Hand-over note after the visit to a maker of tripod heads and camera plates

They want a handheld three-axis camera gimbal for small film crews, who now hire heavier rigs. Plan on 12,000 a year. It sells in the middle of the market, so cost matters, but not ahead of steady pictures.

What it must do:
- Carry a 6 kg camera with lens, up to 160 mm wide and reaching 140 mm behind its balance point.
- Weigh 1.7 kg without camera and run 12 hours on a charge with a balanced camera. They want 14.4 V on board and charging by USB-C.
- Turn at 180 degrees a second on each axis: pan without end, roll through at least 300 degrees, tilt from straight up to straight down.
- Hold the camera upright for portrait video too.
- Leave the camera's rear screen in view when the grip is upright.

Handling:
- Where the lower three fingers close, the grip may be 55 mm deep and 40 mm wide at most.
- The tilt axis may sit at most 420 mm above the tripod face.
- Crews hold it at any angle, even level. On a tripod it stands upright.
- Setting up for another camera takes no tools. A clamp left open must not drop the camera.
- Each axis locks for carrying, without power.
- No loose cables. Dry weather only.

It must fit:
- 1/4-20 UNC camera and tripod threads to ISO 1222, and a 1/4-20 accessory point on each side that can't twist.
- Video heads with a 50 mm dovetail, 60 degree flanks.
- Arca-type clamps, 38 mm, 45 degree flanks.
- Two USB-C ports beside the camera, for camera and focus motor.

About the maker: assembly is by hand at benches. Money for new tools is tight, so shapes should repeat. Their profile bender goes no tighter than four times the profile's thickness.

The designer's answer:

**What 6 kg does at arm's length**

The camera weighs 59 N. A balanced camera asks almost nothing of the motors, but its weight still bends everything between it and the hand. The worst case for the grip is holding it level. The tilt axis lies 194 mm beyond the pan motor's rim, so the camera alone gives 59 N × 0.194 m = 11.4 N m there, and about 13 N m with the arms and motors. The roll motor is worst off with its own axis level, because the camera then hangs 185 mm in front of it.

**Keeping the roll motor out of the picture**

With three axes square to each other, the roll motor stands straight behind the camera and hides its screen. I lean the roll axis to 56 degrees from the pan axis. With the grip upright, the roll motor's rim is then 103 mm below the tilt axis. Its whole clamp stays at least 60 mm below, under a camera whose seat is usually about 51 mm below the axis. The price is an arm with an odd bend, more arithmetic for the controller and, with the grip level, a narrower view to the sides.

The tilt axis crosses the roll axis 184.5 mm from the roll motor's rim. The clamp there is 20.3 mm high, which leaves 164 mm behind the balance point for the camera's 140 mm. Portrait sets this reach: the corner of a 160 mm wide camera then swings at √(140² + 80²) = 161 mm, and an arm 5 mm shorter would leave only 159 mm.

**Motors without gears**

A geared motor could be smaller, but its play shows. A tenth of a degree in a 20 degree picture, 3,840 pixels wide, is a jump of 19 pixels. Direct drive has no play, and needs a balanced camera in return.

I use one bought motor on all axes: 24 slots, 28 poles, 0.4 N m rated and 0.7 N m peak at 3 A.
- Balance: the scales are marked every 2 mm. An error of one mark costs 59 N × 2 mm = 0.12 N m. The rated torque covers 6.8 mm.
- Pan: with about 0.06 kg m² (my estimate), 0.7 N m gives 12 rad/s² and reaches 180 degrees a second in 0.27 s. Roll and tilt turn less mass.
- Voltage: 3 A × 3.2 ohm + 0.23 × 3.14 = 10.3 V. A flat battery still gives 12 V.

Each shaft runs in two 6901 bearings, 18 mm apart. The worst case is the pan motor's front one with the grip level: 59 N × 213 / 18 = 700 N, or about 800 N with the arms and motors. Its static rating is 1,460 N.

Three identical motors also suit the tooling money: carrier, hub and shaft each repeat three times, the housing and its cap twice. At 36,000 a year, carrier and hub are die-cast in A380, with their bearing and magnet seats turned afterwards.

**Arms that slide and carry the wires**

A cast arm needs its own die for each shape and is hard to core for wires. I take one hollow 6063-T6 profile, 28 × 9.4 mm with a 10.4 × 5.4 mm cable way, and bend both arms from it at 38 mm radius, just over the bender's limit. Bending is worst in the pan arm, through the outer screws of the roll motor: about 12.8 N m on about 220 mm³ gives 58 MPa, and the alloy yields at about 170 MPa. Twist is worst beside each hub, where a slot opens the profile: roughly 50 MPa of shear, half of what the alloy bears.

Each arm slides across its hub under a cast bridge. A wedge, drawn down by a lever on an M4 bolt, presses it against the bridge's far flank. Two studs on the hub run in a slot under the arm and end its travel: 45 mm for pan, 35 mm for roll.

The pan arm's knee lies 130 mm from its free end, so that the slide balances 6 kg. With that end 31 mm beyond the pan axis, the camera and what holds it pull forward with 6.56 kg × 10.2 mm = 67 kg mm, and arms and motors pull back with about 63 kg mm. That is balanced within 1 mm, 12 mm from the inner stop. With the knee at 120 mm, less than 2 mm would be left.

**Three more slides on the camera side**

A cast vertical arm carries a cast horizontal arm, with 63 mm of travel in height. On that slides a receiver, 44.5 mm sideways, and in the receiver a long plate, 60 mm fore and aft. Vertical and horizontal arm have the same 32 mm dovetail, so the receiver also fits straight on the vertical arm. That gives portrait without an extra bracket.

The long plate has the 50 mm video dovetail. A riser on it takes a camera plate with the 38 mm Arca-type dovetail. Receiver, riser and camera plate are sawn from extrusions, which have the main dovetails already in them. Every clamp but the lens support's has a lever. Behind each of these levers on the camera side stands a sprung pin, so an open lever should let the camera slide but not fall.

**A grip that fits round the battery**

Twelve hours from four 18650 cells, 14.4 V × 2.6 Ah = 37 Wh, allows a mean draw of 3.1 W. Four cells in a square would be 37.2 mm wide, and 42.4 mm with two 2.6 mm walls: too wide for the hand. So two stand one behind the other in the grip and two lie in the foot.

The moulded PC-ABS shells part down the middle, and the openings for display, wheel and trigger lie beside and just under the pan motor. I don't ask them to carry the camera. A die-cast spine runs from the pan motor, round the cells, to a steel tripod socket pressed into it. I estimate 130 MPa in its shoulders at 25 N m, against 160 MPa yield. A level rig on a tripod brings 13 N m + 73 N × 0.15 m = 24 N m there. That needs a test before any wall there gets thinner. Toothed accessory mounts on both sides seat on the spine, not on plastic.

**Wires through turning joints**

A flat lead of five wires runs from the main board to the roll and tilt drivers and on to the camera ports. It passes through hollow shafts and arms, with a loop in each arm for the slide. Pan and tilt have slip rings in their shafts. Roll doesn't need to turn for ever, so a steel stop ring limits it to 330 degrees and the lead simply twists. Each slip ring gives the supply three circuits of 2 A, so 6 A, and the pan ring carries 5.8 A at peak.

**Locks**

A powered brake would add mass and current. Instead each hub has a hardened 4 mm bolt that slides 2 mm into a notch in the fixed carrier. Pan and tilt have eight notches to choose from, roll only four, because its stop ring fills the others. A sprung ball holds it in or out.

**Assembly and service**

Motors are built first and tested on the bench. Roll and tilt motors go into their housings on the arms. The spine takes the pan motor, main board and cells, goes into the right shell with trigger, display and side keys, and the left shell, which carries the joystick, closes over it. The arms follow, each left open until its lead is threaded and plugged, then the camera side. Caps and covers are screwed on, so the roll motor's driver board can be changed without taking the motor apart. On pan and tilt the slip ring is bonded to the board. Pads and cells are held by tape that peels off.

**Check against the brief**

- Payload 6 kg: to be tested. Bearings and bent arms hold by calculation; spine, cast arms and clamps still have to prove it.
- Mass 1.7 kg: missed. By link I count 0.55 + 0.41 + 0.44 + 0.56 = 1.96 kg. The spine and the cast camera arms are the first places to save. Their walls must get thinner where load tests allow it, though not near the tripod socket, where the spine needs more metal. But all three weigh only about 0.25 kg together, so they can't give up the whole 0.26 kg too much; for the rest I must ask the buyer whether a heavier gimbal will do.
- 12 hours: to be tested. It holds only at a mean draw of 3.1 W, so with good balance and idle camera ports. Fully loaded, these alone take 2 × 5 V × 0.5 A = 5 W, and 12 hours is missed: feeding camera and focus motor that long takes (3.1 + 5) W × 12 h = 97 Wh, so more cells and a larger, heavier foot.
- 14.4 V and USB-C charging: met.
- 180 degrees a second: met by calculation, to be tested with a camera.
- Pan endless and roll 330 degrees: met. Tilt has no stop: met, unless the lens reaches more than about 160 mm ahead of the balance point. Looking straight down, it would then meet the pan clamp. How long their lenses are is still to be asked; longer ones need a higher tilt axis.
- Camera 160 mm wide, 140 mm behind its balance point: met. The plate's centre can stand 98 mm from the vertical arm's face, and 164 mm are free behind.
- Portrait: met. The corner of a 160 mm wide camera that reaches the full 140 mm behind the balance point swings at 161 mm, and 164 mm are free. The sum puts the balance point at mid-width; a camera that is heavier on one side has to be tried.
- Screen in view with the grip upright: met. When the grip leans forward, the roll motor rises behind the camera.
- Any angle: open. With the grip level, a level camera can look only 56 degrees to either side of the grip's line. If crews need more, the roll axis must stand squarer to the pan axis.
- Grip: met, 47.3 × 36.3 mm over the pads.
- Tilt axis above the tripod face: met, 376 mm.
- No tools: missed if the balance point is less than 37 − 25 = 12 mm ahead of the camera screw. The riser must then be moved, and its two slotted screws need finger heads. Otherwise met. A slotted screw in the camera plate would need a coin, so this one has a folding finger ring. Folded, head and ring take 4.2 mm of the pocket's 5 mm, and the 15 mm ring has 1.5 mm round it for a fingernail.
- Captive camera: not shown. With the height clamp open it can drop 63 mm, and 59 N × 0.063 m = 3.7 J lands on a 2.5 mm pin. Its strength must be worked out, and the pin made thicker if it shears.
- Axis locks, enclosed wires: met.
- Threads, both dovetails, accessory points and camera ports: met.
- Cost: not costed; pieces and tools have yet to be priced.

Weak spots: the pan slip ring has only 3 per cent in hand at peak, so the controller must cap what roll and tilt draw together. The tripod socket is for upright use. A level rig would put 59 N × 0.376 m = 22 N m on it, and at 15 N m I already estimate 140 MPa at one corner. With arms and motors it is 13 N m + 73 N × 0.182 m = 26 N m, which makes about 240 MPa, far past yield, and a tripod head that slips could drop the camera: the spine must be thicker there, which costs grams. Cells and tray lie close against it, so the foot may have to grow too. The model below has neither this thicker spine nor the thinner walls yet. How thick, how thin and how large a foot must be settled before its release. The gimbal doesn't stand on its foot without a tripod. Set down with a camera, 8 kg would topple, so it needs folding legs for the tripod socket. They aren't drawn or weighed yet; their spread has to be tested. With power off, an unlocked axis swings free. Nothing is sealed.

design.py (build123d, millimetres) builds the pieces and their assembly, and ends with product, the parts list, where each made piece names the folder of its shop programs. Part 1 of 4:

FILE: design.py
"""Handheld three-axis camera gimbal for 6 kg: grip with battery, three direct-drive motors, five balance slides."""
import functools
import math

from build123d import *


# ---- Skeleton. Grip: x forward, y left, z up from the sole. Motors: z along the shaft, 0 at the housing's rim.
PAN_HEIGHT = 182
ROLL_SLOPE = 56  # roll axis from pan axis
PAN_KNEE, PAN_RISE = 130, 89  # pan arm: free end to knee, knee to roll axis
ROLL_KNEE, ROLL_CRANK, ROLL_REACH = 112.5, 30, 184.5  # roll arm: free end to first knee, sideways crank, roll motor to tilt axis
PAN_SET, ROLL_SET = 31, 30  # free end of each arm beyond its motor's axis, as balanced
PAN_TRAVEL, ROLL_TRAVEL = (19, 64), (28, 63)  # at its inner end the roll arm still swings over the pan clamp
ROLL_POSE, TILT_POSE = -8, 6
ROLL_LIMITS = (-120, 210)
HELD_HEIGHT = 26.4
DRAFT, SHUT_OFF = 1, 3  # on walls; on edges at which the halves of a mould shut on each other

# ---- Motor, the same on all three axes
BEARING_BORE, BEARING_OD, BEARING_W = 12, 24, 6
BEARING_GRIP, SHAFT_PLAY = 0.004, 0.01  # on the radius: the outer rings are pressed in, the inner ones slip on
UPPER_BEARING, LOWER_BEARING = -4.3, -22.3
PLATE_R, PLATE_BOTTOM, PLATE_TOP = 24.4, -21, -17.5
BOSS_R, SHOULDER_R, CROWN_TOP, WAIST_R = 13.5, 14.2, 4.7, 11
STACK_BOTTOM, STACK_TOP, STATOR_R, END_TURNS = -15, -2, 21.35, 2.2
SLOTS, POLES = 24, 28
YOKE_R, YOKE_BORE_R, MAGNET_T = 24.2, 23.2, 1.5
MOUNT_R = 21.5
POST_Y, LEAD_R, LEAD_ANGLE, LEAD_SLOT = 15, 16.5, 225, (7.6, 2)  # the slot lets the phase plug through
DRIVER_R, DRIVER_TOP, BOARD_T = 17.2, -26, 1
FLANGE_R, FLANGE_BOTTOM, FLANGE_SCREW_R, PILOT_R = 10, 2.2, 7.7, 4.5
WASHER_H, WASHER_T, NUT_H, NUT_D, NUT_PITCH = 0.8, 0.4, 2.5, 16, 0.75
RING_D, RING_L, SPINDLE_D, WIRE_BORE = 8, 17, 4, 6
NUT_TOP = LOWER_BEARING - WASHER_H
SHAFT_END = NUT_TOP - NUT_H
NOTCHES, NOTCH_W, NOTCH_FLOOR = 8, 3.65, 1.5  # in the carrier's crown, for the lock bolt and the stop ring
STOP_ANGLE, STOP_REACH, STOP_H, OVERRUN = 225, 15.2, 3.2, 0.5  # lug of the roll stop; it is met so many degrees beyond the range
SLEEVE_D, SLEEVE_BORE, SLEEVE_L = 4, 2.4, 3.6  # guards a lead in a metal wall
CASTING_STOCK = 0.4

# ---- Rotor hub and its lock
HUB_R, HUB_BOTTOM, HUB_SEAT, HUB_TOP, SPIGOT_BOTTOM = 25.5, 0.5, 5, 8, -1.7
HUB_SCREWS = [(x, y) for x in (-12, 12) for y in (-18, 18)]
RAIL_SCREWS = [(x, y) for x in (-8, 8) for y in (-18, 18)]
STUD_X, STUD_D, STUD_H = 11.5, 3.6, 1.9
LEVER_Y, CLAMP_NUT_H = 19, 3.2
LOCK_Z, LOCK_D, LOCK_NECK, LOCK_TIP, LOCK_TRAVEL, DETENT_R = 3.5, 4, 3, 3.5, 2, 21.5
DETENT_FACE, DETENT_NOTCH = 9.5, 3.2  # flat on which the detent's hole starts, and its width
LOCK_NOSE, GUIDE_R = 13.8, 15.6  # tip of the released bolt, inner end of its guide
KNOB_R, KNOB_NECK, KNOB_HEAD = 27.6, (10.8, 4, 2.4), (18, 5.6, 1.8)  # foot of the released knob; length, width, height
KNOB_PEG, KNOB_STEM = (-4.1, 2.2, 5.2), (2, 3)  # peg against turning: place, diameter, length; stem of the bolt

# ---- Motor housing and cap
HOUSING_R, HOUSING_L, HOUSING_BORE_R, HOUSING_LIP_R = 26.7, 23, 24.55, 18.6
NECK_END, NECK_HALF, NECK_BACK, SOCKET_FLOOR, ARM_SUNK = 47, 16.5, -17, 27.4, 7.2
NECK_SCREWS = [(x, y) for x in (31.5, 43) for y in (-7.5, 7.5)]
CARRIER_SCREWS, CAP_SCREWS = (0, 120, 240), (60, 180, 300)
CAP_WALL, CAP_SEAT, TAIL_HALF = 1.5, -25.7, 9.5
CAP_PROFILE = [(26.4, -23), (26, -26.2), (25.2, -27.4), (23.6, -28.2), (14.6, -30.8), (13.6, -32.2), (12.8, -32.5), (0, -32.7)]

# ---- Bent arms and their clamps
ARM_T = 9.4
ARM_BEND_R = 38  # four thicknesses
ARM_SIDE = [(12.5, 0), (14, 1.5), (14, 3.8), (9.2, ARM_T)]  # half width, height
ARM_VOID = (10.4, 5.4, 1.5)  # cable way: width, height, corner
ARM_SLOT_W, WIRE_NOTCH, WIRE_EXIT = 4, 9, 30.2
ARM_Z = HUB_TOP + ARM_T / 2
TICK_W, TICK_DEEP, TICK_PITCH, TICK_SHORT, TICK_LONG = 0.5, 0.22, 2, 1.6, 3
PAN_SCALE, ROLL_SCALE = (6, 90), (6, 80)  # first mark, length
PAN_ROWS, ROLL_ROWS = (-1, 1), (-1,)  # edges that carry a scale
BRIDGE_TOP, BRIDGE_HALF, BRIDGE_SEAT = 20.3, 18, 14
COUNTERBORE = 5.3  # at the seat of an M2.5 cap screw
BRIDGE_WINDOW = [(-13.5, -8.5, 1.2), (4, -8.5, 1), (4, -5.8, 1), (-13.5, 2.5, 1.2)]
WEDGE_L, WEDGE_TOP, WEDGE_HEEL = 13, 15.3, (23, 24.5)
PADDLE_END = 37
HEX_AF, HEX_H = 7, 2.8  # head of an M4 bolt
LEVER_LIFT, LEVER_HUB = 0.2, 11.6
HEEL_W, TOE_LIFT = 1.5, 0.4  # a toe clamp stands on its heel, and its toe is clear of the floor

# ---- Camera side: x forward, y along the tilt axis from the motor's rim, z up from the axis
RAIL_HALF, RAIL_FACE, RAIL_EDGE, RAIL_ROOT = 16, 20, 18.3, 15.3
RAIL_TOP, RAIL_BOTTOM, RAIL_BLOCK = 47.5, 109, 23
DUCT_HALF, DUCT_RIM, DUCT_FLOOR, DUCT_KNEE, DUCT_LIFT, LID_T = 13, 5.9, 16.8, 85, 3.5, 1.4
PORTS, PORT_Z, USB_MOUTH, USB_L, PORT_SLOT = (52, 74.5), 9.4, (9, 3.3), 6.8, (9.4, 3.6)
PORT_X = DUCT_HALF - 0.3  # a USB-C plug seats if the mouth lies no more than 0.45 behind the wall
SENSOR_Z, SENSOR_SPAN, SENSOR_EDGE, SENSOR_POSTS = 11.05, (37, 87), 11.3, [(-6, 41), (-6, 83)]
LID_SCREWS, LID_BOSS, RAIL_CATCH, RAIL_SCALE = [(-6, 32), (0, 93)], 13.2, 104.5, (26, 80)
RAIL_STUD_X, RAIL_STUD_D, RAIL_STUD_H = 5, 3, 1.5  # ends the horizontal arm's slide
PORTRAIT_TRAVEL = (-11, 21)  # of the receiver on the rail, about the tilt axis
BAR_TOP, BAR_BOTTOM, HEAD_TOP, HEAD_BACK, BAR_END = -82.5, -91, -74, 32, 152
RAMP_END, RECEIVER_TRAVEL = 40, 44.5
HEAD_SCREW_Y, JAW_FACE = 25, 24
PLATE_Y = 118
RECEIVER_X, RECEIVER_Y, RECEIVER_FLOOR, RECEIVER_TOP, RECEIVER_BOTTOM = (-26, 22), (-33.5, 36), -77.5, -69.2, -89
VIDEO_HALF, VIDEO_ANGLE, VIDEO_LAND = 25, 60, 0.8  # video dovetail, 50 wide
PLATE_X, PLATE_FACE, PLATE_WEB, PLATE_SLOT = (-68, 76), -66, 4, (-56, 50)
PLATE_PAD, PLATE_PAD_AT, PAD_THICK, PLATE_PAD_SUNK = (128, 9), (3, 11.5), 1, 0.8
PLATE_TRAVEL, SAFETY_X, SAFETY_Y, SAFETY_L, SAFETY_PULL = (-35, 25), -19.5, -19, 13.2, 4
SAFETY_PINS = [((SAFETY_X, RECEIVER_Y[1], -76), (0, -1, 0)), ((RECEIVER_X[0], SAFETY_Y, BAR_TOP - 0.3), (1, 0, 0))]  # for the plate; for the bar
GIB_L, BAR_GIB_BACK, BAR_LEVER_Z = 20, 18.7, -85.6
PLATE_BOLT_Y, PLATE_GIB_BACK, PLATE_GIB_FLOOR, PLATE_GIB_TOP, HEEL_RIB = 29, 34, -76.4, -71.2, 1.5
CATCH_D, CATCH_PROUD = 2.5, 1.5
RISER_X, RISER_L, RISER_HALF, RISER_FLOOR, RISER_TOP, RISER_CORNER = -37, 38, 23, -60.5, -57, 4
RISER_BOLT_Y, RISER_JAW_L, RISER_JAW_BACK, RISER_JAW_TOP = -27.5, 19, -33.5, -56
CAMERA_PIN, PIN_LOBE_HALF, PIN_LOBE_TOP = ((0, 29.7, -59.1), (0, -1, 0)), 5.5, -55.5  # keeps the camera plate in the riser
ARCA_HALF, ARCA_LAND = 19, 0.6  # Arca-type dovetail, 38 wide, 45 deg flanks
SHOE_HALF, SHOE_NECK, SHOE_TOP, SHOE_POCKET = 21, -56.7, -51, -55.5
QUARTER, QUARTER_PITCH = 6.35, 1.27  # 1/4-20 UNC
RISER_SCREWS = (-9, 9)
FORK_T, FORK_HALF, FORK_BOTTOM, FORK_CROTCH, FORK_TIP, THUMB_Z = 4.5, 5.8, -112, -49, (19, -41.5), -71

# ---- Grip. A row is one outline: rear (x, z), knee (x, z) or None, front (x, z), half width, half width at the rear, front and rear round, fullness
SHANK = [((-25, 30), None, (22, 30), 18, 18, 26, 17, 0.57), ((-25, 42), None, (22, 42), 18, 18, 26, 17, 0.57),
         ((-25, 54), None, (22, 55), 18, 18, 26, 17, 0.57), ((-25, 66), None, (22, 68), 18, 18, 26, 17, 0.57),
         ((-25, 77), None, (22, 81), 18, 18, 26, 17, 0.57), ((-25, 86), None, (22, 93), 18, 18, 26, 17, 0.57),
         ((-25, 93), None, (22.3, 104), 18, 18, 26, 17, 0.57), ((-25, 99), None, (24.2, 113), 18, 18, 28, 17, 0.55),
         ((-25, 103), None, (28.3, 119.6), 18, 18, 32, 17, 0.53), ((-25, 106), None, (33, 125.5), 18, 18, 37, 17, 0.51)]
THROAT = [SHANK[-1], ((-24.9, 111), None, (31.4, 130.5), 18, 18, 35, 17, 0.51), ((-24.7, 117), None, (29.4, 136), 18, 18, 33, 17, 0.52),
          ((-24.3, 124), None, (28, 143), 18, 18, 31, 17, 0.55), ((-24, 132), None, (27.2, 152), 18, 18, 30, 17, 0.57),
          ((-23.8, 141), None, (26.4, 162), 18, 18, 29, 17, 0.57)]
HEAD = [((-17, 120), None, (18, 135), 10, 9, 20, 7, 0.55), ((-22.6, 127.3), (-10, 127.5), (25, 146), 16.6, 13, 27, 7, 0.55),
        ((-33.3, 137.5), (-16, 137.5), (30.3, 164.5), 28.2, 20.5, 30, 6, 0.56), ((-33.3, 177.6), None, (26.9, 179), 27, 20, 26.9, 6, 0.555),
        ((-27, 181.7), None, (26.2, 181.7), 26.2, 20, 26.2, 9.5, 0.555)]
INSTEP = [((-31.3, 12), None, (57.8, 12), 23.4, 23.4, 18, 7, 0.68), ((-31.2, 24.5), (39, 24.5), (57.4, 23.5), 23.2, 23.2, 18, 7, 0.68),
          ((-29.8, 28), (38, 28), (56.4, 26), 22, 22, 18, 7, 0.67), ((-27, 30.5), (37, 30.5), (54, 27.8), 19, 19, 17, 7, 0.66),
          ((-23, 32.5), (36, 32.3), (48, 30), 13, 13, 11, 6, 0.64), ((-20, 33.5), None, (35.5, 33.3), 3, 3, 2, 2, 0.55)]
COLLAR = [((-28, 28.6), None, (26.5, 28.6), 20.6, 20.6, 30, 19, 0.57), ((-25.7, 34.5), None, (23, 34.5), 18.8, 18.8, 27, 18, 0.57),
          ((-24.6, 38), None, (21.6, 38), 17.6, 17.6, 25.6, 16.6, 0.57)]
TRAY = [((-28, 1.8), None, (55.5, 1.8), 21.5, 21.5, 16, 4, 0.68), ((-31.9, 5.4), None, (60, 5.4), 25.2, 25.2, 20, 7, 0.68),
        ((-31.6, 19), (40, 19), (59.8, 14), 24.9, 24.9, 19.8, 7, 0.68), ((-31.3, 22.4), (40, 22.4), (58, 17), 23.5, 23.5, 18, 7, 0.68),
        ((-31.2, 27), None, (57.8, 27), 23.3, 23.3, 18, 7, 0.68)]
TRAY_ROOM = [((-27.3, 3.8), None, (54.5, 3.8), 20.4, 20.4, 15, 3.5, 0.68), ((-29.4, 6), None, (56.6, 6), 22.2, 22.2, 17, 5, 0.68),
             ((-29.9, 32), None, (57.1, 32), 22.65, 22.65, 17.4, 5.4, 0.68)]
TOE = [((20, 0), None, (54.5, 0), 21, 21, 15, 4, 0.68), ((20, 2), None, (58.6, 2), 24.2, 24.2, 19, 4, 0.68),
       ((20, 5), None, (60.7, 5), 25.9, 25.9, 20.7, 4, 0.68), ((20, 9), None, (60.9, 9), 26.1, 26.1, 20.9, 4, 0.68)]
TOE_TOP = 6.2
SEAM = [(-45, 22), (40, 22), (66, 14.2)]
WALL, SHANK_WALL, PAD_T, PAD_PROUD = 2, 2.6, 1, 0.15
CREASE_R = WALL / 2  # where the head meets the throat
FRONT_PAD = [(7, 38.3, 6), (40, 38.3), (40, 128.2), (7, 109.8, 11)]
REAR_PAD = [(-35, 38.3), (-8, 38.3, 5), (-8, 114, 8), (-14.5, 125, 3), (-35, 125)]
PANEL_ANGLE, PANEL_R, PANEL_DEPTH = 143, 36, 6.5  # the pod's face looks back and left
STICK, KEYS = (10.5, 156.5), [(13.3, 139.5), (1.5, 139.5)]  # along the face, height
PANEL_SCREWS = [(0, 146.9), (14, 146.9)]
POWER_KEY, MENU_KEY, SIDE_BOARD_Y, SIDE_SCREW = (3, 157.6), (-11, 157.6), -19.9, (-4, 153)
POWER_KEY_SIZE, MENU_KEY_SIZE = (8, 4.4, 2.5, 6.2), (11, 3.6, 0.9, 6.9)  # length, width, heights of lip and face
SWITCH_H, KEY_STROKE, KEY_PLAY, STICK_THROW = 2.5, 0.25, 0.3, 1
WHEEL_AT, WHEEL_LEAN, WHEEL_R, WHEEL_BAND, WHEEL_W, AXLE_D = (22.7, 0, 128.4), 30, 9.5, 9.7, 7, 3
WHEEL_SLOT = WHEEL_W / 2 + 0.75  # half width at the parting
TRIGGER_Z, TRIGGER_SIZE, TRIGGER_BACK, TRIGGER_LIP = 151.5, (14.6, 11.4), 24.2, 1.1
TRIGGER_SEAT = TRIGGER_BACK + TRIGGER_LIP + KEY_PLAY
TRIGGER_SWITCH, SWITCH_REACH = (18.5, -146), 2.1  # its middle on the main board, and from there to the tip of its plunger
DISPLAY_Z, DISPLAY_SIZE, DISPLAY_X, GLASS_T = 157, (22, 30), -33, 1.1
DISPLAY_T, LEDGE_PITCH, LEDGE_X, LEDGE_Y, LEDGE_T = 4, 20, -26, 8.5, 1.2  # the display's back lies on two ledges in each shell
SHELL_SCREW = (13, 43)  # under the front pad
HEAD_SCREW, STRAP_W, STRAP_T, STRAP_TOP = (-27.1, 14, 179.8), 4.4, 1.5, 175.5  # a strap ties the shells over the display
FOOT_SEAM, SEAM_W = [(-35, 28.2), (30, 28.2), (46, 20.2)], 0.4
MAIN_Y, MAIN_SPACER, MAIN_SCREWS, MAIN_PROP = -7.5, 2, [(-4, 131), (1.6, 145)], (17.5, 136)
CELL_R, CELL_L, CELL_PITCH, PACK_L = 9.25, 65, 18.7, 67.5  # 18650 cells
GRIP_PACK, FOOT_PACK = (-1.7, 0, 47), (-14.5, 0, 16.1)
SOLE_Z, FLOOR_Z, LAND_Z, TRIPOD_D, SOLE_SCREW = 1.8, 3.8, 0.4, 9, 18
LAND = [(-21, -16, 6), (-7, -16, 6), (13, -8, 7), (13, 8, 7), (-7, 16, 6), (-21, 16, 6)]  # of the spine, through the sole; the tripod bears on it
SPINE_PART, SPINE_DRAFT = GRIP_PACK[0] - CELL_PITCH / 2, 0.75  # the spine is parted through the rear cell
SPINE_HALF, SPINE_BORE, SPINE_BACK, SPINE_BACK_TOP = 12, CELL_R + 0.15, 10.9, 112  # its channel round the cells
SPINE_TOP, SPINE_RING_Z, SPINE_RING_R, RING_STEP = PAN_HEIGHT + PLATE_BOTTOM, 153.8, 18.2, 2.6  # its ring, stepped over the trigger
SADDLE_Z, FLANK_Y = 151, 22.15  # top of its rails under the pan driver; its sides in the foot
SPINE_SHOULDER = [(20.8, 21.7), (20.2, 25), (13.6, 29.2), (SPINE_HALF, 33)]  # y, z: its arch over the foot's cells, close under the shells
BULKHEAD_T, TONGUE_RIM = 2, 7.2  # its wall behind the foot's cells; top of its rim behind the charging socket
SPINE_FRONT = [(20.1, 0), (20.1, FLOOR_Z), (FLANK_Y, 6), (FLANK_Y, 20.4), *SPINE_SHOULDER, (SPINE_HALF, 136), (16, 151), (16, 160)]  # y, z
SPINE_SIDE = [(-22.5, FLOOR_Z), (-27.8, 6.7), (-27.8, 20.3), (-22.2, 22), (-22.1, 27), (-16, 27.2, 3), (SPINE_PART, 36), (SPINE_PART, 102), (-15.5, 109, 3),
              (-15.5, 142, 10), (-18.5, 150, 5), (-18.5, 158), (18.5, 158), (15.2, 148, 8), (8, 134, 10), (1, 108, 10), (1, 46, 30), (3, 32, 12),
              (2, 22, 12), (-4, 9.5, 6), (-4, FLOOR_Z)]  # x, z
SPINE_HEEL = [(-28, 17), (-26.7, 20.2), (-25.2, 21.6), (-22, 22.6)]  # x, y
TONGUE = [(-5, -16.8), (7, -16.5), (14, -8), (14, 23), (-5, 23)]  # x, y: the floor round the tripod socket
CHEEK = [(-5, FLOOR_Z), (14, FLOOR_Z), (14, 8), (2, 29), (-5, 29)]  # x, z: its wall on the left
SPINE_SCREWS, SEAT_SCREWS, SEAT_HEAD = (60, 120, 180, 300), (42, 114), 15.4  # into the pan motor; through the shells, under the rear pad
ROSETTE_AT, ROSETTE_R, ROSETTE_SEAT, ROSETTE_SCREW_R = (-20.3, 12.7), 11.2, 26.5, 7.4
ROSETTE_SPIGOT, ROSETTE_PEG, ROSETTE_PEG_X = (9.5, 3.2), (4, 2), 7.8  # their holes in the spine: diameter, depth
CHARGE_PORT, FLAP_SEAT = (1.2, 7.6), 23.9
FLAP_SIZE, FLAP_X, TETHER_X, TETHER_D, TETHER_L, FLAP_PULL = (16, 7, 1.7), 1.8, 8, 1.6, 4.85, 3.2  # from the socket
INLINE_AT, INLINE_SIZE = (33, 0, FLOOR_Z), (8, 12, 3.5)  # plug in the charging lead

# Holes: (mouth, way in, diameter, depth, depth of thread, countersink's diameter); a thread is drilled deeper at its core size
PITCH = {2: 0.4, 2.5: 0.45, 3: 0.5, 4: 0.7, 5: 0.8, QUARTER: QUARTER_PITCH}
DOWN, UP = (0, 0, -1), (0, 0, 1)


def polar(r, angle, z=0):
    return (r * math.cos(math.radians(angle)), r * math.sin(math.radians(angle)), z)


def slope(angle):
    return math.tan(math.radians(angle))


CARRIER_HOLES = [*[(polar(MOUNT_R, a, PLATE_BOTTOM), UP, 2.5, 5.4, 4.6, 0) for a in range(0, 360, 60)],
                 *[((0, y, DRIVER_TOP), UP, 2, 5.6, 4.8, 0) for y in (-POST_Y, POST_Y)]]
FLANGE_SCREWS = [polar(FLANGE_SCREW_R, a)[:2] for a in range(45, 360, 90)]
SHAFT_HOLES = [((x, y, HUB_SEAT), DOWN, 2.5, 5.1, 3.75, 0) for x, y in FLANGE_SCREWS]
HUB_HOLES = [*[((x, y, HUB_TOP), DOWN, 2.7, 4.5, 0, 5.6) for x, y in FLANGE_SCREWS],
             *[((x, y, HUB_TOP), DOWN, 2.5, 5.9, 5, 0) for x, y in HUB_SCREWS + RAIL_SCREWS], ((0, LEVER_Y, HUB_TOP), DOWN, 4.3, 4, 0, 0)]
LOCK_HOLES = [((0, -HUB_R, LOCK_Z), (0, 1, 0), LOCK_D, 13, 0, 0), ((KNOB_PEG[0], -HUB_R, LOCK_Z), (0, 1, 0), KNOB_PEG[1] + 0.2, 5.4, 0, 0),
              ((DETENT_FACE, -DETENT_R, LOCK_Z), (-1, 0, 0), 3, 9.6, 8.8, 0)]  # for the detent
HOUSING_HOLES = [*[((x, y, 0), DOWN, 2.7, 3.6, 0, 5.6) for x, y in NECK_SCREWS], *[(polar(MOUNT_R, a, -HOUSING_L), UP, 2.7, 3, 0, 5.6) for a in CARRIER_SCREWS],
                 *[(polar(MOUNT_R, a, -HOUSING_L), UP, 2.7, 3, 0, 0) for a in CAP_SCREWS]]
BRIDGE_HOLES = [((x, y, BRIDGE_SEAT), DOWN, 2.7, 7, 0, 0) for x, y in HUB_SCREWS]
WEDGE_HOLES = [((0, LEVER_Y, WEDGE_TOP), DOWN, 4.4, 9, 0, 0)]
RAIL_HOLES = [*[((x, y, BRIDGE_SEAT), DOWN, 2.7, 7, 0, 0) for x, y in RAIL_SCREWS], *[((x, y, SENSOR_Z + BOARD_T), UP, 2, 6, 5, 0) for x, y in SENSOR_POSTS],
              ((0, RAIL_CATCH, RAIL_FACE), DOWN, 4, 8, 0, 0)]
HEAD_Z = (HEAD_TOP + BAR_BOTTOM) / 2
BAR_HOLES = [((RAIL_HALF - 0.5, HEAD_SCREW_Y, HEAD_Z), (-1, 0, 0), 4, 10, 8.5, 0)]
JAW_HOLES = [((JAW_FACE, HEAD_SCREW_Y, 0), (-1, 0, 0), 4.4, 11.5, 0, 0)]
GIB_DIMPLE, KEEPER_AT, KEEPER_HEAD, KEEPER_PLAY = 0.55, 6.5, 5, 0.5  # a screw keeps the bar's gib captive: beside the bolt, head behind the gib, free play
GIB_WALL = -RECEIVER_X[0] - BAR_GIB_BACK


def safety_holes(at, along):
    """Take an index plunger."""
    return [(at, along, 5, 7.9, 6.7, 0), (at, along, CATCH_D + 0.1, SAFETY_L + 0.3, 0, 0)]


RECEIVER_HOLES = [((0, PLATE_BOLT_Y, PLATE_GIB_FLOOR), DOWN, 4, 9, 7.8, 0), ((RECEIVER_X[0], 0, BAR_LEVER_Z), (1, 0, 0), 4, 9.7, 8.5, 0),
                  *[hole for pin in SAFETY_PINS for hole in safety_holes(*pin)],
                  *[((RECEIVER_X[0], KEEPER_AT, BAR_LEVER_Z), (1, 0, 0), d, depth, 0, 0)
                    for d, depth in ((4.3, GIB_WALL - KEEPER_HEAD + KEEPER_PLAY), (2.3, GIB_WALL + 1))]]
PLATE_GIB_HOLES = [((0, PLATE_BOLT_Y, PLATE_GIB_TOP), DOWN, 4.4, 7, 0, 0)]
BAR_GIB_HOLES = [((-BAR_GIB_BACK, y, BAR_LEVER_Z), (1, 0, 0), *size, 0) for y, size in ((0, (4.5, GIB_DIMPLE, 0)), (KEEPER_AT, (2, 6.6, 5.8)))]
PLATE_HOLES = [((PLATE_X[1], 0, THUMB_Z), (-1, 0, 0), 4, 10.5, 9, 0)]
RISER_HOLES = [*[((x, 0, RISER_FLOOR), DOWN, QUARTER, 10, 8.1, 0) for x in RISER_SCREWS], ((0, RISER_BOLT_Y, RISER_FLOOR), DOWN, 4, 8.3, 7.1, 0),
               *safety_holes(*CAMERA_PIN)]
RISER_JAW_HOLES = [((0, RISER_BOLT_Y, RISER_JAW_TOP), DOWN, 4.4, 6, 0, 0)]
STRAP_HOLES = [((0, side * HEAD_SCREW[1], 0), DOWN, 2, 3.2, 2.4, 0) for side in (-1, 1)]
ROSETTE_HOLES = [((0, 0, 2.4), DOWN, QUARTER, 15, 12.6, 0)]
ROSETTE_SCREWS = [polar(ROSETTE_SCREW_R, a)[:2] for a in range(45, 360, 90)]
TRIPOD_SEAT = 6.4


def ring_foot(x):
    return SPINE_RING_Z + abs(x - SPINE_PART) * slope(SPINE_DRAFT)


MOTOR_SEATS = [(x, y, ring_foot(x)) for x, y, _ in (polar(MOUNT_R, a) for a in SPINE_SCREWS)]
SPINE_HOLES = [*[((x, y, SPINE_TOP), DOWN, 2.7, 7.6, 0, 0) for x, y, _ in MOTOR_SEATS], ((0, 0, TRIPOD_SEAT), DOWN, TRIPOD_D, 7, 0, TRIPOD_D + 2),
               ((SOLE_SCREW, 0, FLOOR_Z), UP, 2, 4, 3.2, 0),
               *[((SPINE_PART, side * SPINE_HALF, z), (0, -side, 0), 2.5, 4.6, 3.8, 0) for side in (-1, 1) for z in SEAT_SCREWS],
               # A screwdriver reaches the main board's screws through the left rail
               *[((x, side * 14.5, z), (0, -side, 0), *size, 0) for side, size in ((-1, (2, 6.9, 6.1)), (1, (5, 6, 0))) for x, z in MAIN_SCREWS],
               *[((ROSETTE_AT[0] + x, side * FLANK_Y, ROSETTE_AT[1] + z), (0, -side, 0), 2, *((4.4, 3.6) if x > 0 else (7.6, 6.8)), 0)
                 for side in (-1, 1) for x, z in ROSETTE_SCREWS],
               *[((ROSETTE_AT[0] + x, side * FLANK_Y, ROSETTE_AT[1]), (0, -side, 0), *size, 0, 0)
                 for side in (-1, 1) for x, size in ((0, ROSETTE_SPIGOT), (ROSETTE_PEG_X, ROSETTE_PEG))]]


def head_screw_holes(side):
    (x, y, seat), top = HEAD_SCREW, HEAD[-1][0][1]
    return [((x, side * y, top), DOWN, 2.2, top - STRAP_TOP + 0.5, 0, round(4.5 + 2 * (top - seat), 1))]


# ======================================================================== shapes that many pieces use
def outline(points, plane=Plane.XY):
    """A polygon on a plane; a third number rounds that corner."""
    flat = [p[:2] for p in points]
    if sum(a[0] * b[1] - a[1] * b[0] for a, b in zip(flat, flat[1:] + flat[:1])) < 0:
        flat.reverse()
    with BuildSketch(plane) as sketch:
        Polygon(*flat, align=None)
        for x, y, r in (p for p in points if len(p) == 3):
            fillet(sketch.vertices().sort_by_distance((x, y, 0))[0], r)
    return sketch.sketch


def oblong(x0, x1, y0, y1, r=0):
    return [(x, y, r) if r else (x, y) for x, y in ((x0, y0), (x1, y0), (x1, y1), (x0, y1))]


def both_sides(half):
    """A section from its half on the plus side."""
    return [*half, *[(-p[0], *p[1:]) for p in reversed(half)]]


def prism(points, plane, height, draft=0):
    """An outline drawn out along the plane's normal; draft narrows it on the way."""
    with BuildPart() as solid:
        extrude(outline(points, plane), height, taper=draft)
    return solid.part


def level(z):
    return Plane.XY.offset(z)


def side_view(y):
    """Takes x and z; a positive height runs toward -y."""
    return Plane.XZ.offset(-y)


def end_view(x):
    """Takes y and z; a positive height runs toward +x."""
    return Plane.YZ.offset(x)


def turned(profile):
    """A profile of (radius, z) turned about z."""
    with BuildPart() as solid:
        revolve(outline(profile, Plane.XZ), Axis.Z)
    return solid.part


def peg(at, along, d, length, draft=0):
    """A round post or core pin that narrows by its draft."""
    base = Plane(at, z_dir=along)
    return Solid.make_cone(d / 2, d / 2 - length * slope(draft), length, base) if draft else Solid.make_cylinder(d / 2, length, base)


def pill(plane, length, width, height, draft=0):
    """A round-ended slot or key."""
    with BuildPart() as solid:
        with BuildSketch(plane):
            SlotOverall(length, width)
        extrude(amount=height, taper=draft)
    return solid.part


def core_size(d):
    return round((d - PITCH[d]) * 20) / 20


def drilled(holes):
    """What drill, tap and countersink take away."""
    cuts = []
    for at, along, d, depth, thread, sink in holes:
        r = (core_size(d) if thread else d) / 2
        mouth = [(sink / 2, -0.01), (sink / 2, 0), (r, sink / 2 - r)] if sink else [(d / 2, -1), (d / 2, thread), (r, thread)] if thread else [(r, -1)]
        cuts.append(Plane(at, z_dir=along) * turned([(0, mouth[0][1]), *mouth, (r, depth), (0, depth + 0.6 * r)]))
    return cuts


def scale_marks(length):
    """Place and size of each mark of a scale; every fifth is long."""
    return [(s, TICK_SHORT if s % (5 * TICK_PITCH) else TICK_LONG) for s in range(0, length + 1, TICK_PITCH)]


def ticks(plane, length):
    """Engraved marks along the plane's x, standing on its x axis."""
    marks = {size: prism(oblong(-TICK_W / 2, TICK_W / 2, 0, size), Plane.XY, -TICK_DEEP, 45) for size in (TICK_SHORT, TICK_LONG)}
    return [plane * Pos(s, 0) * marks[size] for s, size in scale_marks(length)]


def hexagon(af):
    return [polar(af / math.sqrt(3), a)[:2] for a in range(0, 360, 60)]


# ======================================================================== grip: outer form
def rib(row):
    """The left half of one outline: front round, flank, rear round, closed along the parting."""
    rear, knee, front, w, w_rear, round_front, round_rear, full = row
    knee = knee or ((rear[0] + front[0]) / 2, (rear[1] + front[1]) / 2)

    def point(x, y):
        end = front if x > knee[0] else rear
        return Vector(x, y, knee[1] + (end[1] - knee[1]) * (x - knee[0]) / (end[0] - knee[0]))

    a, b = front[0] - round_front, rear[0] + round_rear
    fall, third = 2 * (w - w_rear) / (a - b), (a - b) / 3
    full_rear = max(full, 0.62)
    corner = w_rear - fall * round_rear
    curves = [[(front[0], 0), (front[0] - full * w * slope(1.5), full * w), (a + full * round_front, w), (a, w)],
              [(a, w), (a - third, w), (b + third, w_rear + fall * third), (b, w_rear)],
              [(b, w_rear), (b - full_rear * round_rear, w_rear - fall * full_rear * round_rear),
               (rear[0] + full_rear * corner * slope(1.5), full_rear * corner), (rear[0], 0)]]
    return Wire([*(Edge.make_bezier(*(point(*p) for p in curve)) for curve in curves), Edge.make_line(point(rear[0], 0), point(front[0], 0))])


def inset_rows(rows, t):
    """The rows of a surface that lies t further in."""
    def moved(points, i, way):
        steps = [Vector(*points[k + 1]) - Vector(*points[k]) for k in (max(i - 1, 0), min(i, len(points) - 2))]
        a, b = (Vector(-s.Y, s.X).normalized() * way for s in steps)
        return tuple(Vector(*points[i]) + (a + b) * (t / (1 + a.dot(b))))[:2]

    sides = [(r[3], r[1][1] + max(-r[1][0], 0) * (r[2][1] - r[1][1]) / (r[2][0] - r[1][0]) if r[1] else (r[0][1] + r[2][1]) / 2) for r in rows]
    out = []
    for i, (rear, knee, front, w, w_rear, round_front, round_rear, full) in enumerate(rows):
        half, z = moved(sides, i, 1)
        less = w - half
        out.append((moved([r[0] for r in rows], i, -1), knee and (knee[0], knee[1] + z - sides[i][1]), moved([r[2] for r in rows], i, 1),
                    half, w_rear - less, max(round_front - less, 1), max(round_rear - less * 0.7, 1), full))
    return out if t else rows


def lofted(rows, ruled=True):
    return Solid.make_loft([rib(row) for row in rows], ruled)


def whole(half):
    return half.fuse(half.mirror(Plane.XZ)).clean()


@functools.cache
def column(t):
    """Shank and throat, t under the skin."""
    rows = inset_rows(SHANK + THROAT[1:], t)
    if t > PAD_T:  # the room opens into the foot
        rows[0] = ((rows[0][0][0], 26), None, (rows[0][2][0], 26), *rows[0][3:])
    return lofted(rows[:len(SHANK)], False).fuse(lofted(rows[len(SHANK) - 1:], False))


PANEL = Plane(polar(PANEL_R, PANEL_ANGLE), x_dir=polar(1, PANEL_ANGLE - 90), z_dir=polar(1, PANEL_ANGLE))  # x along the face, y down
WHEEL = Plane(WHEEL_AT, x_dir=(math.cos(math.radians(WHEEL_LEAN)), 0, math.sin(math.radians(WHEEL_LEAN))),
              z_dir=(-math.sin(math.radians(WHEEL_LEAN)), 0, math.cos(math.radians(WHEEL_LEAN))))


def on_panel(spot, depth=0):
    return PANEL.from_local_coords((spot[0], -spot[1], -depth))


@functools.cache
def pod(t):
    """The joystick pod on the left of the head, t under the skin."""
    near, tip = (tuple(on_panel((s, 0), t))[:2] for s in (-5.2 + t, 20.5 - 0.8 * t))
    plan = [(near[0] - 0.3, 6), near, (*tip, 4.5 - t), (13 - t, 23.5 - 0.7 * t), (13.4 - t, 6)]
    with BuildPart() as solid:
        add(prism(plan, level(120), 60))
        sides = [[(-40, heel + 1.4 * t), (x + 0.4 * t, z + t), (-13, z0 + t), (18, z0 + 16.7 + 1.2 * t), (18, z1 - 11 - t), (0, z1 - 0.8 - t), (-8, z1 - t),
                  (-40, z1 - t)]
                 for heel, x, z, z0, z1 in ((144.3, -22.6, 127.7, 126.8, 176), (145.2, -27.5, 133.3, 134.3, 163.5))]
        add(Solid.make_loft([Wire.make_polygon([(x, y, z) for x, z in side]) for side, y in zip(sides, (5, 40))], True), mode=Mode.INTERSECT)
    return solid.part


def seam_cut(lift=0):
    """All that lies under the seam between shells and tray."""
    return prism([(SEAM[0][0], -5), *[(x, z + lift) for x, z in SEAM], (SEAM[-1][0], -5)], side_view(40), 80)


def top_draft(z):
    """Slopes the top of the head away from the parting."""
    return prism([(-1, z), (35, z - 36 * slope(0.7)), (35, z + 2), (-1, z + 2)], end_view(-40), 80)


@functools.cache
def grip_skin():
    """Left half of the grip without the pod: head, column with its pad recesses, collar and instep."""
    with BuildPart() as skin:
        add(column(0))
        add(lofted(HEAD))
        fillet(skin.edges(Select.NEW), CREASE_R)
        for pad in (FRONT_PAD, REAR_PAD):
            add(prism(pad, side_view(25), 26).cut(column(PAD_T)), mode=Mode.SUBTRACT)
        add(lofted(COLLAR))
        add(lofted(INSTEP))
        add(prism([(20, 141.2), (27.5, 141.2, 1.5), (31.2, 145, 1), (27.6, 156), (20, 156)], side_view(0), -9.6, 6))  # bezel under the trigger
    return skin.part


@functools.cache
def grip_room(share=1.0):
    """The room in the left half; a share under 1 gives a surface within the wall."""
    head = inset_rows(HEAD[:-1], WALL * share)
    head.append(((head[-1][0][0] + 5.2, 179.7), None, (head[-1][2][0] - 0.3, 179.7), head[-1][3] - 0.5, head[-1][4], head[-1][5] - 0.5, 8, 0.555))
    instep = inset_rows(INSTEP, WALL * share)
    with BuildPart() as room:
        add(column(PAD_T + (SHANK_WALL - PAD_T) * share))
        add(lofted(head))
        add(lofted(instep))
        add(top_draft(179.7), mode=Mode.SUBTRACT)
    return room.part


def inside_post(spot, y, d):
    """A post from the wall to y, on the left half."""
    return peg((spot[0], 32, spot[1]), (0, -1, 0), d + 2 * (32 - y) * slope(0.5), 32 - y, 0.5)


def inside_rib(points, y):
    """A rib from the wall to y, on the left half, that grows by its draft toward the wall."""
    return prism(points, side_view(y), y - 37, -0.6)


def in_wheel_frame(points):
    return [(v.X, v.Z) for v in (WHEEL.from_local_coords((p, 0, q)) for p, q in points)]


def shared_inside():
    """Ribs that both shells have."""
    plate = PAN_HEIGHT + PLATE_BOTTOM
    girdle = inside_rib(oblong(-27, 32, plate + 2.3, plate + 3.5), 0).cut(peg((0, 0, plate), UP, 2 * PLATE_R + 0.1, 5))
    cradle = inside_rib(in_wheel_frame(oblong(-4, 14, -WHEEL_SLOT - 1.55, -WHEEL_SLOT - 0.05)),
                        0).cut(peg(WHEEL.from_local_coords((0, 0, -9)), WHEEL.z_dir, AXLE_D + 0.2, 9))
    seat = prism(oblong(TRIGGER_SEAT, 33, TRIGGER_Z - 7.4, TRIGGER_Z + 7.2), side_view(0), -12, -0.5)
    posts = [inside_post((SPINE_PART, z), SPINE_HALF, 7) for z in SEAT_SCREWS]
    x, y, _ = HEAD_SCREW
    block = inside_rib(oblong(-34, x + 3.4, STRAP_TOP, PAN_HEIGHT), y - 3.2) & prism(oblong(-40, 0, 0, 30), level(STRAP_TOP), 10)  # for the strap
    ledges = [inside_rib(oblong(-34, LEDGE_X, z - LEDGE_T / 2, z + LEDGE_T / 2), LEDGE_Y) for z in (DISPLAY_Z - LEDGE_PITCH / 2, DISPLAY_Z + LEDGE_PITCH / 2)]
    return [girdle, cradle, seat, block, *posts, *ledges, *[inside_rib(oblong(-24, 21, z - 0.7, z + 0.7), SPINE_HALF + 0.1) for z in (58, 80, 102)]]


def seat_holes():
    """Countersunk, for the screws that hold a shell on the spine."""
    return [Plane((SPINE_PART, SEAT_HEAD, z), z_dir=(0, 1, 0)) * turned([(0, -4), (1.35, -4), (1.4, -1.4), (2.8, 0), (2.9, 5), (0, 5)]) for z in SEAT_SCREWS]


DISPLAY_PEAK = (DISPLAY_SIZE[1] + DISPLAY_SIZE[0] * slope(SHUT_OFF)) / 2  # half height of its window at the parting


def parting_windows():
    """Openings that lie across the parting: they are widest there, and the core forms them. Their edges lean."""
    half, high = TRIGGER_SIZE[0] / 2 + 0.2, TRIGGER_SIZE[1] / 2 + 0.3
    wheel = prism(in_wheel_frame(oblong(-11, 16, -WHEEL_SLOT, WHEEL_SLOT)), side_view(0), -14, SHUT_OFF)
    wheel &= WHEEL * peg((0, 0, -6), UP, 2 * WHEEL_R + 1, 12).fuse(prism([(-1.8, 0), (-1, 15), (18, 15), (18, 0)], level(-6), 12))
    lips = prism(oblong(20, TRIGGER_SEAT, TRIGGER_Z - high - 1.4, TRIGGER_Z + high + 1.4), side_view(0), -half, DRAFT)
    trigger = prism(oblong(22, 36, TRIGGER_Z - high - 0.2, TRIGGER_Z + high + 0.2), side_view(0), -half, SHUT_OFF)
    back = DISPLAY_X + DISPLAY_T + DISPLAY_SIZE[0] / 2 * slope(SHUT_OFF)
    display = prism(oblong(-37, back, DISPLAY_Z - DISPLAY_PEAK, DISPLAY_Z + DISPLAY_PEAK), side_view(0), -DISPLAY_SIZE[0] / 2, SHUT_OFF)
    rotor = peg((0, 0, PAN_HEIGHT - 16), UP, 2 * YOKE_R + 1, 20)
    return [wheel, lips, trigger, display, rotor]


def skin_details():
    """Light slot under the rotor, five flutes above the trigger, the seam round the instep, and the gap over the toe."""
    slot = prism([(-11, 177.7), (17, 177.7), (17, 179.1), (-8, 179.1)], side_view(15), -15, -0.5)
    groove = turned([(26.55, 178), (28, 177.8), (28, 179), (26.55, 178.8)]) & prism(oblong(16, 30, -1, 30), level(170), 12)
    flutes = Compound([prism(oblong(22, 33, y - 0.55, y + 0.55), level(159), 4.6) for y in (0, 2.8, 5.6)]).cut(lofted(inset_rows(HEAD, 0.25)))
    gap = prism([(46, 19), (66, 13), (66, 15.7), (49, 20.8), (46, 20.3)], side_view(30), 31)
    seam = prism([*FOOT_SEAM, *[(x, z + SEAM_W) for x, z in reversed(FOOT_SEAM)]], side_view(30), 31).cut(lofted(inset_rows(INSTEP, 0.25)))
    return [slot, groove, flutes, seam, gap, top_draft(HEAD[-1][0][1])]


COLLAR_H, DISH_DEEP, BULGE_AT, BULGE_R = 1.8, 0.5, (-16, 32, 140), 6.4
PANEL_HOLES = [(tuple(on_panel(at, depth)), tuple(-PANEL.z_dir), d, 5 - depth, 0, 0)
               for at, depth, d in ((STICK, DISH_DEEP, 7), (KEYS[0], -COLLAR_H, 6.4), (KEYS[1], 0, 6.4))]
PANEL_HOLES += [(tuple(on_panel(at, PANEL_DEPTH)), tuple(PANEL.z_dir), 1.6, 4.8, 0, 0) for at in PANEL_SCREWS]


def key_collar():
    """Guards the record key and swells into the pod's flank; its inner side is ramped so that it leaves the mould."""
    s, z = KEYS[0]
    with BuildPart() as collar:
        with BuildSketch(PANEL.offset(COLLAR_H)), Locations((s, -z)):
            Ellipse(4.6, 4.59)
        with BuildSketch(PANEL.offset(-0.6)), Locations((s - 1.7, -z)):
            Ellipse(6.3, 5)
        loft(ruled=True)
        with Locations(BULGE_AT):
            Sphere(BULGE_R, rotation=(0, 90, -45))
    return collar.part


@functools.cache
def left_shell_moulding():
    seat = PANEL_SCREWS[0][1]
    behind_board = Plane(on_panel((0, 0), PANEL_DEPTH), x_dir=PANEL.x_dir, z_dir=PANEL.z_dir)
    with BuildPart() as room:
        add(grip_room())
        add(pod(WALL))
        add(shared_inside(), mode=Mode.SUBTRACT)
        add(inside_post(SHELL_SCREW, 0, 4.8), mode=Mode.SUBTRACT)
        add(inside_rib(oblong(-32, 0, seat - 1.9, seat + 1.9), 10) & prism(oblong(-2.2, 30, -seat - 3, 3 - seat), behind_board, 6),
            mode=Mode.SUBTRACT)  # seat of the panel board
    with BuildPart() as shell:
        add(grip_skin())
        add(pod(0))
        add(key_collar())
        add(room.part, mode=Mode.SUBTRACT)
        add(seam_cut(), mode=Mode.SUBTRACT)
        for cut in (*parting_windows(), *skin_details(), *seat_holes(), peg(on_panel(STICK, -0.2), -PANEL.z_dir, 16, 0.2 + DISH_DEEP, 55)):
            add(cut, mode=Mode.SUBTRACT)
        add(peg((SHELL_SCREW[0], 0, SHELL_SCREW[1]), (0, 1, 0), 1.85, 9, 0.6), mode=Mode.SUBTRACT)
    return shell.part


def make_left_shell():
    with BuildPart() as shell:
        add(left_shell_moulding())
        add(drilled(PANEL_HOLES + head_screw_holes(1)), mode=Mode.SUBTRACT)
    return shell.part


def side_key_holes():
    return [pill(Plane((x, 22, z), x_dir=(1, 0, 0), z_dir=(0, 1, 0)), size[0] + 0.2, size[1] + 0.2, 8, -DRAFT)
            for (x, z), size in ((POWER_KEY, POWER_KEY_SIZE), (MENU_KEY, MENU_KEY_SIZE))]


@functools.cache
def right_shell_moulding():
    """Drawn on the left like its fellow, then mirrored."""
    with BuildPart() as room:
        add(grip_room())
        add(shared_inside(), mode=Mode.SUBTRACT)
        add(inside_post(SHELL_SCREW, 0, 7), mode=Mode.SUBTRACT)
        add(inside_post(MAIN_PROP, -MAIN_Y, 2.2), mode=Mode.SUBTRACT)  # backs the board behind wheel and trigger
        add(inside_post(SIDE_SCREW, -SIDE_BOARD_Y, 4.6), mode=Mode.SUBTRACT)
    with BuildPart() as shell:
        add(grip_skin())
        add(room.part, mode=Mode.SUBTRACT)
        add(seam_cut(), mode=Mode.SUBTRACT)
        for cut in (*parting_windows(), *skin_details(), *seat_holes(), *side_key_holes()):
            add(cut, mode=Mode.SUBTRACT)
        x, z = SHELL_SCREW
        add([peg((x, 22, z), (0, -1, 0), 4.9, 20, 0.5), peg((x, -1, z), (0, 1, 0), 2.4, 4)], mode=Mode.SUBTRACT)
        add(peg((SIDE_SCREW[0], -SIDE_BOARD_Y, SIDE_SCREW[1]), (0, 1, 0), 1.85, 6.1, 0.6), mode=Mode.SUBTRACT)
        mirror(about=Plane.XZ, mode=Mode.REPLACE)
    return shell.part


def make_right_shell():
    with BuildPart() as shell:
        add(right_shell_moulding())
        add(drilled(head_screw_holes(-1)), mode=Mode.SUBTRACT)
    return shell.part


def make_head_strap():
    with BuildPart() as strap:
        add(pill(Plane((0, 0, 0), x_dir=(0, 1, 0), z_dir=UP), 2 * HEAD_SCREW[1] + STRAP_W, STRAP_W, -STRAP_T))
        add(drilled(STRAP_HOLES), mode=Mode.SUBTRACT)
    return strap.part


def grip_pad(points):
    with BuildPart() as pad:
        add(column(-PAD_PROUD))
        add(prism(points, side_view(25), 26), mode=Mode.INTERSECT)
        add(column(PAD_T), mode=Mode.SUBTRACT)
        mirror(about=Plane.XZ)
    return pad.part


def make_front_pad():
    return grip_pad(FRONT_PAD)


def make_rear_pad():
    return grip_pad(REAR_PAD)


def rosette_plane(side):
    return Plane((ROSETTE_AT[0], side * ROSETTE_SEAT, ROSETTE_AT[1]), x_dir=(1, 0, 0), z_dir=(0, side, 0))


PORT_PLANE = Plane((CHARGE_PORT[0], -FLAP_SEAT, CHARGE_PORT[1]), x_dir=(1, 0, 0), z_dir=(0, -1, 0))


def rosette_boss(play=0.0):
    """Outline of the boss that carries a rosette through the tray to the spine."""
    half, front = 7.8 + play, 10.5 + play
    return [(-half, -half, 2.5), (half, -half, 2.5), (front, -2.4, 3), (front, 2.4, 3), (half, half, 2.5), (-half, half, 2.5)]


def tray_side_holes(side):
    """What the two side cores form. The tray lies a tenth behind each rosette, so that this bears on the spine alone."""
    seat = rosette_plane(side)
    holes = [peg(seat.offset(2.2).origin, -seat.z_dir, 2 * ROSETTE_R + 0.4, 2.3, 2), prism(rosette_boss(0.15), seat, -7.2, DRAFT)]
    if side > 0:
        return holes
    length, width, _ = FLAP_SIZE
    return holes + [pill(PORT_PLANE.shift_origin(PORT_PLANE.from_local_coords((FLAP_X, 0))), length + 0.2, width + 0.2, 2),
                    pill(Plane(PORT_PLANE.from_local_coords((0, width / 2 + 0.6, -0.3)), x_dir=PORT_PLANE.x_dir, z_dir=PORT_PLANE.z_dir), 6, 3.4, 2.3),  # nail notch
                    pill(PORT_PLANE, USB_MOUTH[0] + 0.04, USB_MOUTH[1] + 0.04, -3),
                    peg(PORT_PLANE.from_local_coords((TETHER_X, 0)), -PORT_PLANE.z_dir, TETHER_D + 0.2, 3)]


TRAY_PART, BOSS_BACK = TRAY[1][0][1], 19.6  # height of the tray's parting; back of the rosettes' bosses there


def between_bosses():
    """The bosses' backs lean out above and below the parting."""
    return prism(both_sides([(BOSS_BACK + abs(z - TRAY_PART) * slope(SHUT_OFF), z) for z in (-1, TRAY_PART, 30)]), end_view(-70), 70)

@functools.cache
def make_foot_tray():
    cells = [peg((FOOT_PACK[0], y, FOOT_PACK[2]), (1, 0, 0), 2 * CELL_R, CELL_L + 2) for y in (-CELL_PITCH / 2, CELL_PITCH / 2)]
    with BuildPart() as tray:
        add(whole(lofted(TRAY)))
        add(seam_cut(), mode=Mode.INTERSECT)
        for side in (-1, 1):
            boss = peg(rosette_plane(side).offset(-7).origin, (0, side, 0), 2 * ROSETTE_AT[1], 9, DRAFT)
            add(boss.cut(between_bosses(), prism(oblong(-40, 0, -23.6, 23.6), level(SEAM[0][1]), 8)))
        add(whole(lofted(TRAY_ROOM)), mode=Mode.SUBTRACT)
        for x in (24, 42):  # cell cradles
            add(prism(oblong(x - 0.75, x + 0.75, -17, 17), level(FLOOR_Z), 6, DRAFT).cut(*cells))
        for hole in tray_side_holes(-1) + tray_side_holes(1):
            add(hole, mode=Mode.SUBTRACT)
        extrude(offset(outline(LAND, level(FLOOR_Z)), 0.2, mode=Mode.PRIVATE), -FLOOR_Z, taper=-DRAFT, mode=Mode.SUBTRACT)
        add(drilled([((SOLE_SCREW, 0, SOLE_Z), UP, 2.2, 4, 0, 4.5)]), mode=Mode.SUBTRACT)
    return tray.part


def toe_pad(side):
    with BuildPart() as pad:
        add(lofted(TOE))
        add(prism([(41, 9, 1.5), (65, 9), (65, 30), (41, 30)], level(-1), 1 + TOE_TOP), mode=Mode.INTERSECT)
        add(lofted(TRAY), mode=Mode.SUBTRACT)
        if side < 0:
            mirror(about=Plane.XZ, mode=Mode.REPLACE)
    return pad.part


def make_left_toe_pad():
    return toe_pad(1)


def make_right_toe_pad():
    return toe_pad(-1)


def make_port_flap():
    """Pulled out to the barb of its tether, it swings aside on it."""
    r = TETHER_D / 2
    with BuildPart() as flap:
        add(pill(Plane((FLAP_X, 0, 0)), *FLAP_SIZE, 8))
        add(pill(Plane.XY, 8.6, 2.8, -1.6))  # plugs the socket's mouth
        add(Pos(TETHER_X, 0, 0) * turned([(0, 0), (r, 0), (r, -TETHER_L), (r + 0.4, -TETHER_L), (r + 0.4, -TETHER_L - 0.3), (0.5, -TETHER_L - 1.4),
                                          (0, -TETHER_L - 1.4)]))
    return flap.part


def spine_foot():
    """The spine's width, seen from the front and from above."""
    with BuildPart() as foot:
        add([prism(both_sides(SPINE_FRONT), end_view(SPINE_PART), reach, SPINE_DRAFT) for reach in (-18, 31)])
        half = [*SPINE_HEEL, (30, SPINE_HEEL[-1][1])]
        add(prism([*half, *[(x, -y) for x, y in reversed(half)]], level(0), 160), mode=Mode.INTERSECT)
    return foot.part


def rosette_casting():
    """Its boss fits either side of the spine's heel; spigot and peg carry its load and torque into the spine."""
    flank, (spigot, spigot_deep), (peg_d, peg_deep) = ROSETTE_SEAT - FLANK_Y, ROSETTE_SPIGOT, ROSETTE_PEG
    with BuildPart() as rosette:
        add(prism(rosette_boss(), Plane.XY, SPINE_HEEL[1][1] - ROSETTE_SEAT, DRAFT))
        for side in (-1, 1):
            add(Location(rosette_plane(side)).inverse() * spine_foot(), mode=Mode.SUBTRACT)
        add(turned([(0, 0), (ROSETTE_R, 0), (ROSETTE_R - 0.1, 2.4), (0, 2.4)]))
        add([peg((0, 0, -flank), DOWN, spigot - 0.04, spigot_deep - 0.2, 0.5), peg((ROSETTE_PEG_X, 0, -flank), DOWN, peg_d - 0.04, peg_deep - 0.1, 0.5)])
        tooth = prism([polar(r, a)[:2] for r, a in ((5.2, -15), (10.9, -13), (11, 0), (10.9, 13), (5.2, 15))], level(2.4), 1.4, 12)
        with PolarLocations(0, 4):
            add(tooth)
        add([peg((*p, 2.5), DOWN, 4.6, 1.6, 2) for p in ROSETTE_SCREWS], mode=Mode.SUBTRACT)
        add([peg((*p, -7), UP, 2.5, 8, 0.5) for p in ROSETTE_SCREWS], mode=Mode.SUBTRACT)
        add(peg((0, 0, -9), UP, 4.6, 11.4, 1), mode=Mode.SUBTRACT)
    return rosette.part


def make_rosette():
    """Toothed accessory mount with a 1/4-20 UNC thread."""
    with BuildPart() as rosette:
        add(rosette_casting())
        add(drilled(ROSETTE_HOLES), mode=Mode.SUBTRACT)
    return rosette.part


def over_ring_foot():
    """All that lies above the underside of the spine's ring."""
    return prism([*[(x, ring_foot(x)) for x in (-60, SPINE_PART, 14)], *[(x, ring_foot(x) + RING_STEP) for x in (18.5, 60)], (60, 200), (-60, 200)],
                 side_view(60), 120)


def ring_bore():
    return peg((0, 0, SADDLE_Z), UP, 2 * SPINE_RING_R, SPINE_TOP - SADDLE_Z + 1, -DRAFT)


def channel_back(half, deep, bottom, top):
    """The round back of the channel, from the parting; its ends have draft too."""
    less = deep * slope(SPINE_DRAFT)
    plan = [(x, y, *r) for y, x, *r in both_sides([(half, SPINE_PART), (half - less, SPINE_PART - deep, deep - 0.3)])]
    ends = [(SPINE_PART + 1, bottom), (SPINE_PART + 1, top), (SPINE_PART - 12, top - 13 * slope(SHUT_OFF)), (SPINE_PART - 12, bottom + 0.3)]
    return prism(plan, level(bottom), top - bottom) & prism(ends, side_view(20), 40)


def spine_casting():
    """A hoop round the foot's cells, a trough round the tripod socket, a channel round the grip's cells, two rails beside the main board, and a ring for the pan motor."""
    parting, heel = end_view(SPINE_PART), FOOT_PACK[0] - 0.3
    cells_y, cells_z = CELL_PITCH / 2 + CELL_R + 0.3, CELL_R + 0.35
    with BuildPart() as frame:
        add(prism(CHEEK, side_view(30), 60))
        add(prism(TONGUE, level(0), 30), mode=Mode.INTERSECT)
        add(prism([(-30, TONGUE_RIM), (0, TONGUE_RIM), (0, 30), (-30, 30)], end_view(-6), 30), mode=Mode.SUBTRACT)  # open on the right, for the charging socket
        add(prism(SPINE_SIDE, side_view(30), 60))
        add(spine_foot(), mode=Mode.INTERSECT)
    with BuildPart() as top:
        add(peg((0, 0, SPINE_RING_Z), UP, 2 * PLATE_R, SPINE_TOP - SPINE_RING_Z, DRAFT))
        add(over_ring_foot(), mode=Mode.INTERSECT)
        edge, face = SIDE_OUTLINE[1][0] + 0.3, SIDE_BOARD_Y + BOARD_T + 0.4
        add(prism([(-30, -30), (edge, -30), (edge, -15), (-7, -15), (-7, face), (-30, face)], level(SPINE_RING_Z), 8, -DRAFT),
            mode=Mode.SUBTRACT)  # clears the side board
        add(prism(oblong(TRIGGER_BACK - KEY_PLAY, 30, -9, 9), level(SPINE_RING_Z), 8, -DRAFT), mode=Mode.SUBTRACT)  # backs the trigger
    with BuildPart() as spine:
        add([frame.part, channel_back(SPINE_HALF, SPINE_BACK, 24, SPINE_BACK_TOP)])
        add([prism(LAND, level(FLOOR_Z), 3), prism(LAND, level(FLOOR_Z), LAND_Z - FLOOR_Z, 3)])
        add(prism([(10, -4), (SOLE_SCREW + 3.3, -3.4, 2), (SOLE_SCREW + 3.3, 3.4, 2), (10, 4)], level(FLOOR_Z), 3))
        for bottom, reach in ((20, 40), (SPINE_BACK_TOP + 0.5, -12)):
            add(prism(both_sides([(SPINE_BORE, bottom), (SPINE_BORE, 170)]), parting, reach, -SPINE_DRAFT), mode=Mode.SUBTRACT)
        add(channel_back(SPINE_BORE, SPINE_BORE, 28, SPINE_BACK_TOP + 2), mode=Mode.SUBTRACT)
        add(prism(oblong(-cells_y, cells_y, FOOT_PACK[2] - cells_z, FOOT_PACK[2] + cells_z, CELL_R), end_view(heel), 40, -SPINE_DRAFT), mode=Mode.SUBTRACT)
        add(prism(both_sides([(16.3, 6.3, 1.5), (16.3, 21.5, 2), (12.5, 25.3, 2)]), end_view(heel - BULKHEAD_T), -13, -2), mode=Mode.SUBTRACT)
        add(prism(oblong(-16.5, 16.5, 0, 9), end_view(-24.2), -5, -2), mode=Mode.SUBTRACT)
        add(top.part)
        add(ring_bore(), mode=Mode.SUBTRACT)
    return spine.part


def make_spine():
    """Carries the pan motor's moment to the shells and the tripod socket."""
    with BuildPart() as spine:
        add(spine_casting())
        add(drilled(SPINE_HOLES), mode=Mode.SUBTRACT)
    return spine.part


TRIPOD_PROFILE = [(TRIPOD_D / 2 - 0.3, LAND_Z + 0.1), (TRIPOD_D / 2 + 0.05, LAND_Z + 0.7), (TRIPOD_D / 2 + 0.05, TRIPOD_SEAT - 0.95),
                  (TRIPOD_D / 2 + 1, TRIPOD_SEAT), (TRIPOD_D / 2 + 1, 6.9), (1.6, 10)]
TRIPOD_HOLE = ((0, 0, TRIPOD_PROFILE[0][1]), UP, QUARTER, 7.6, 5.6, 0)
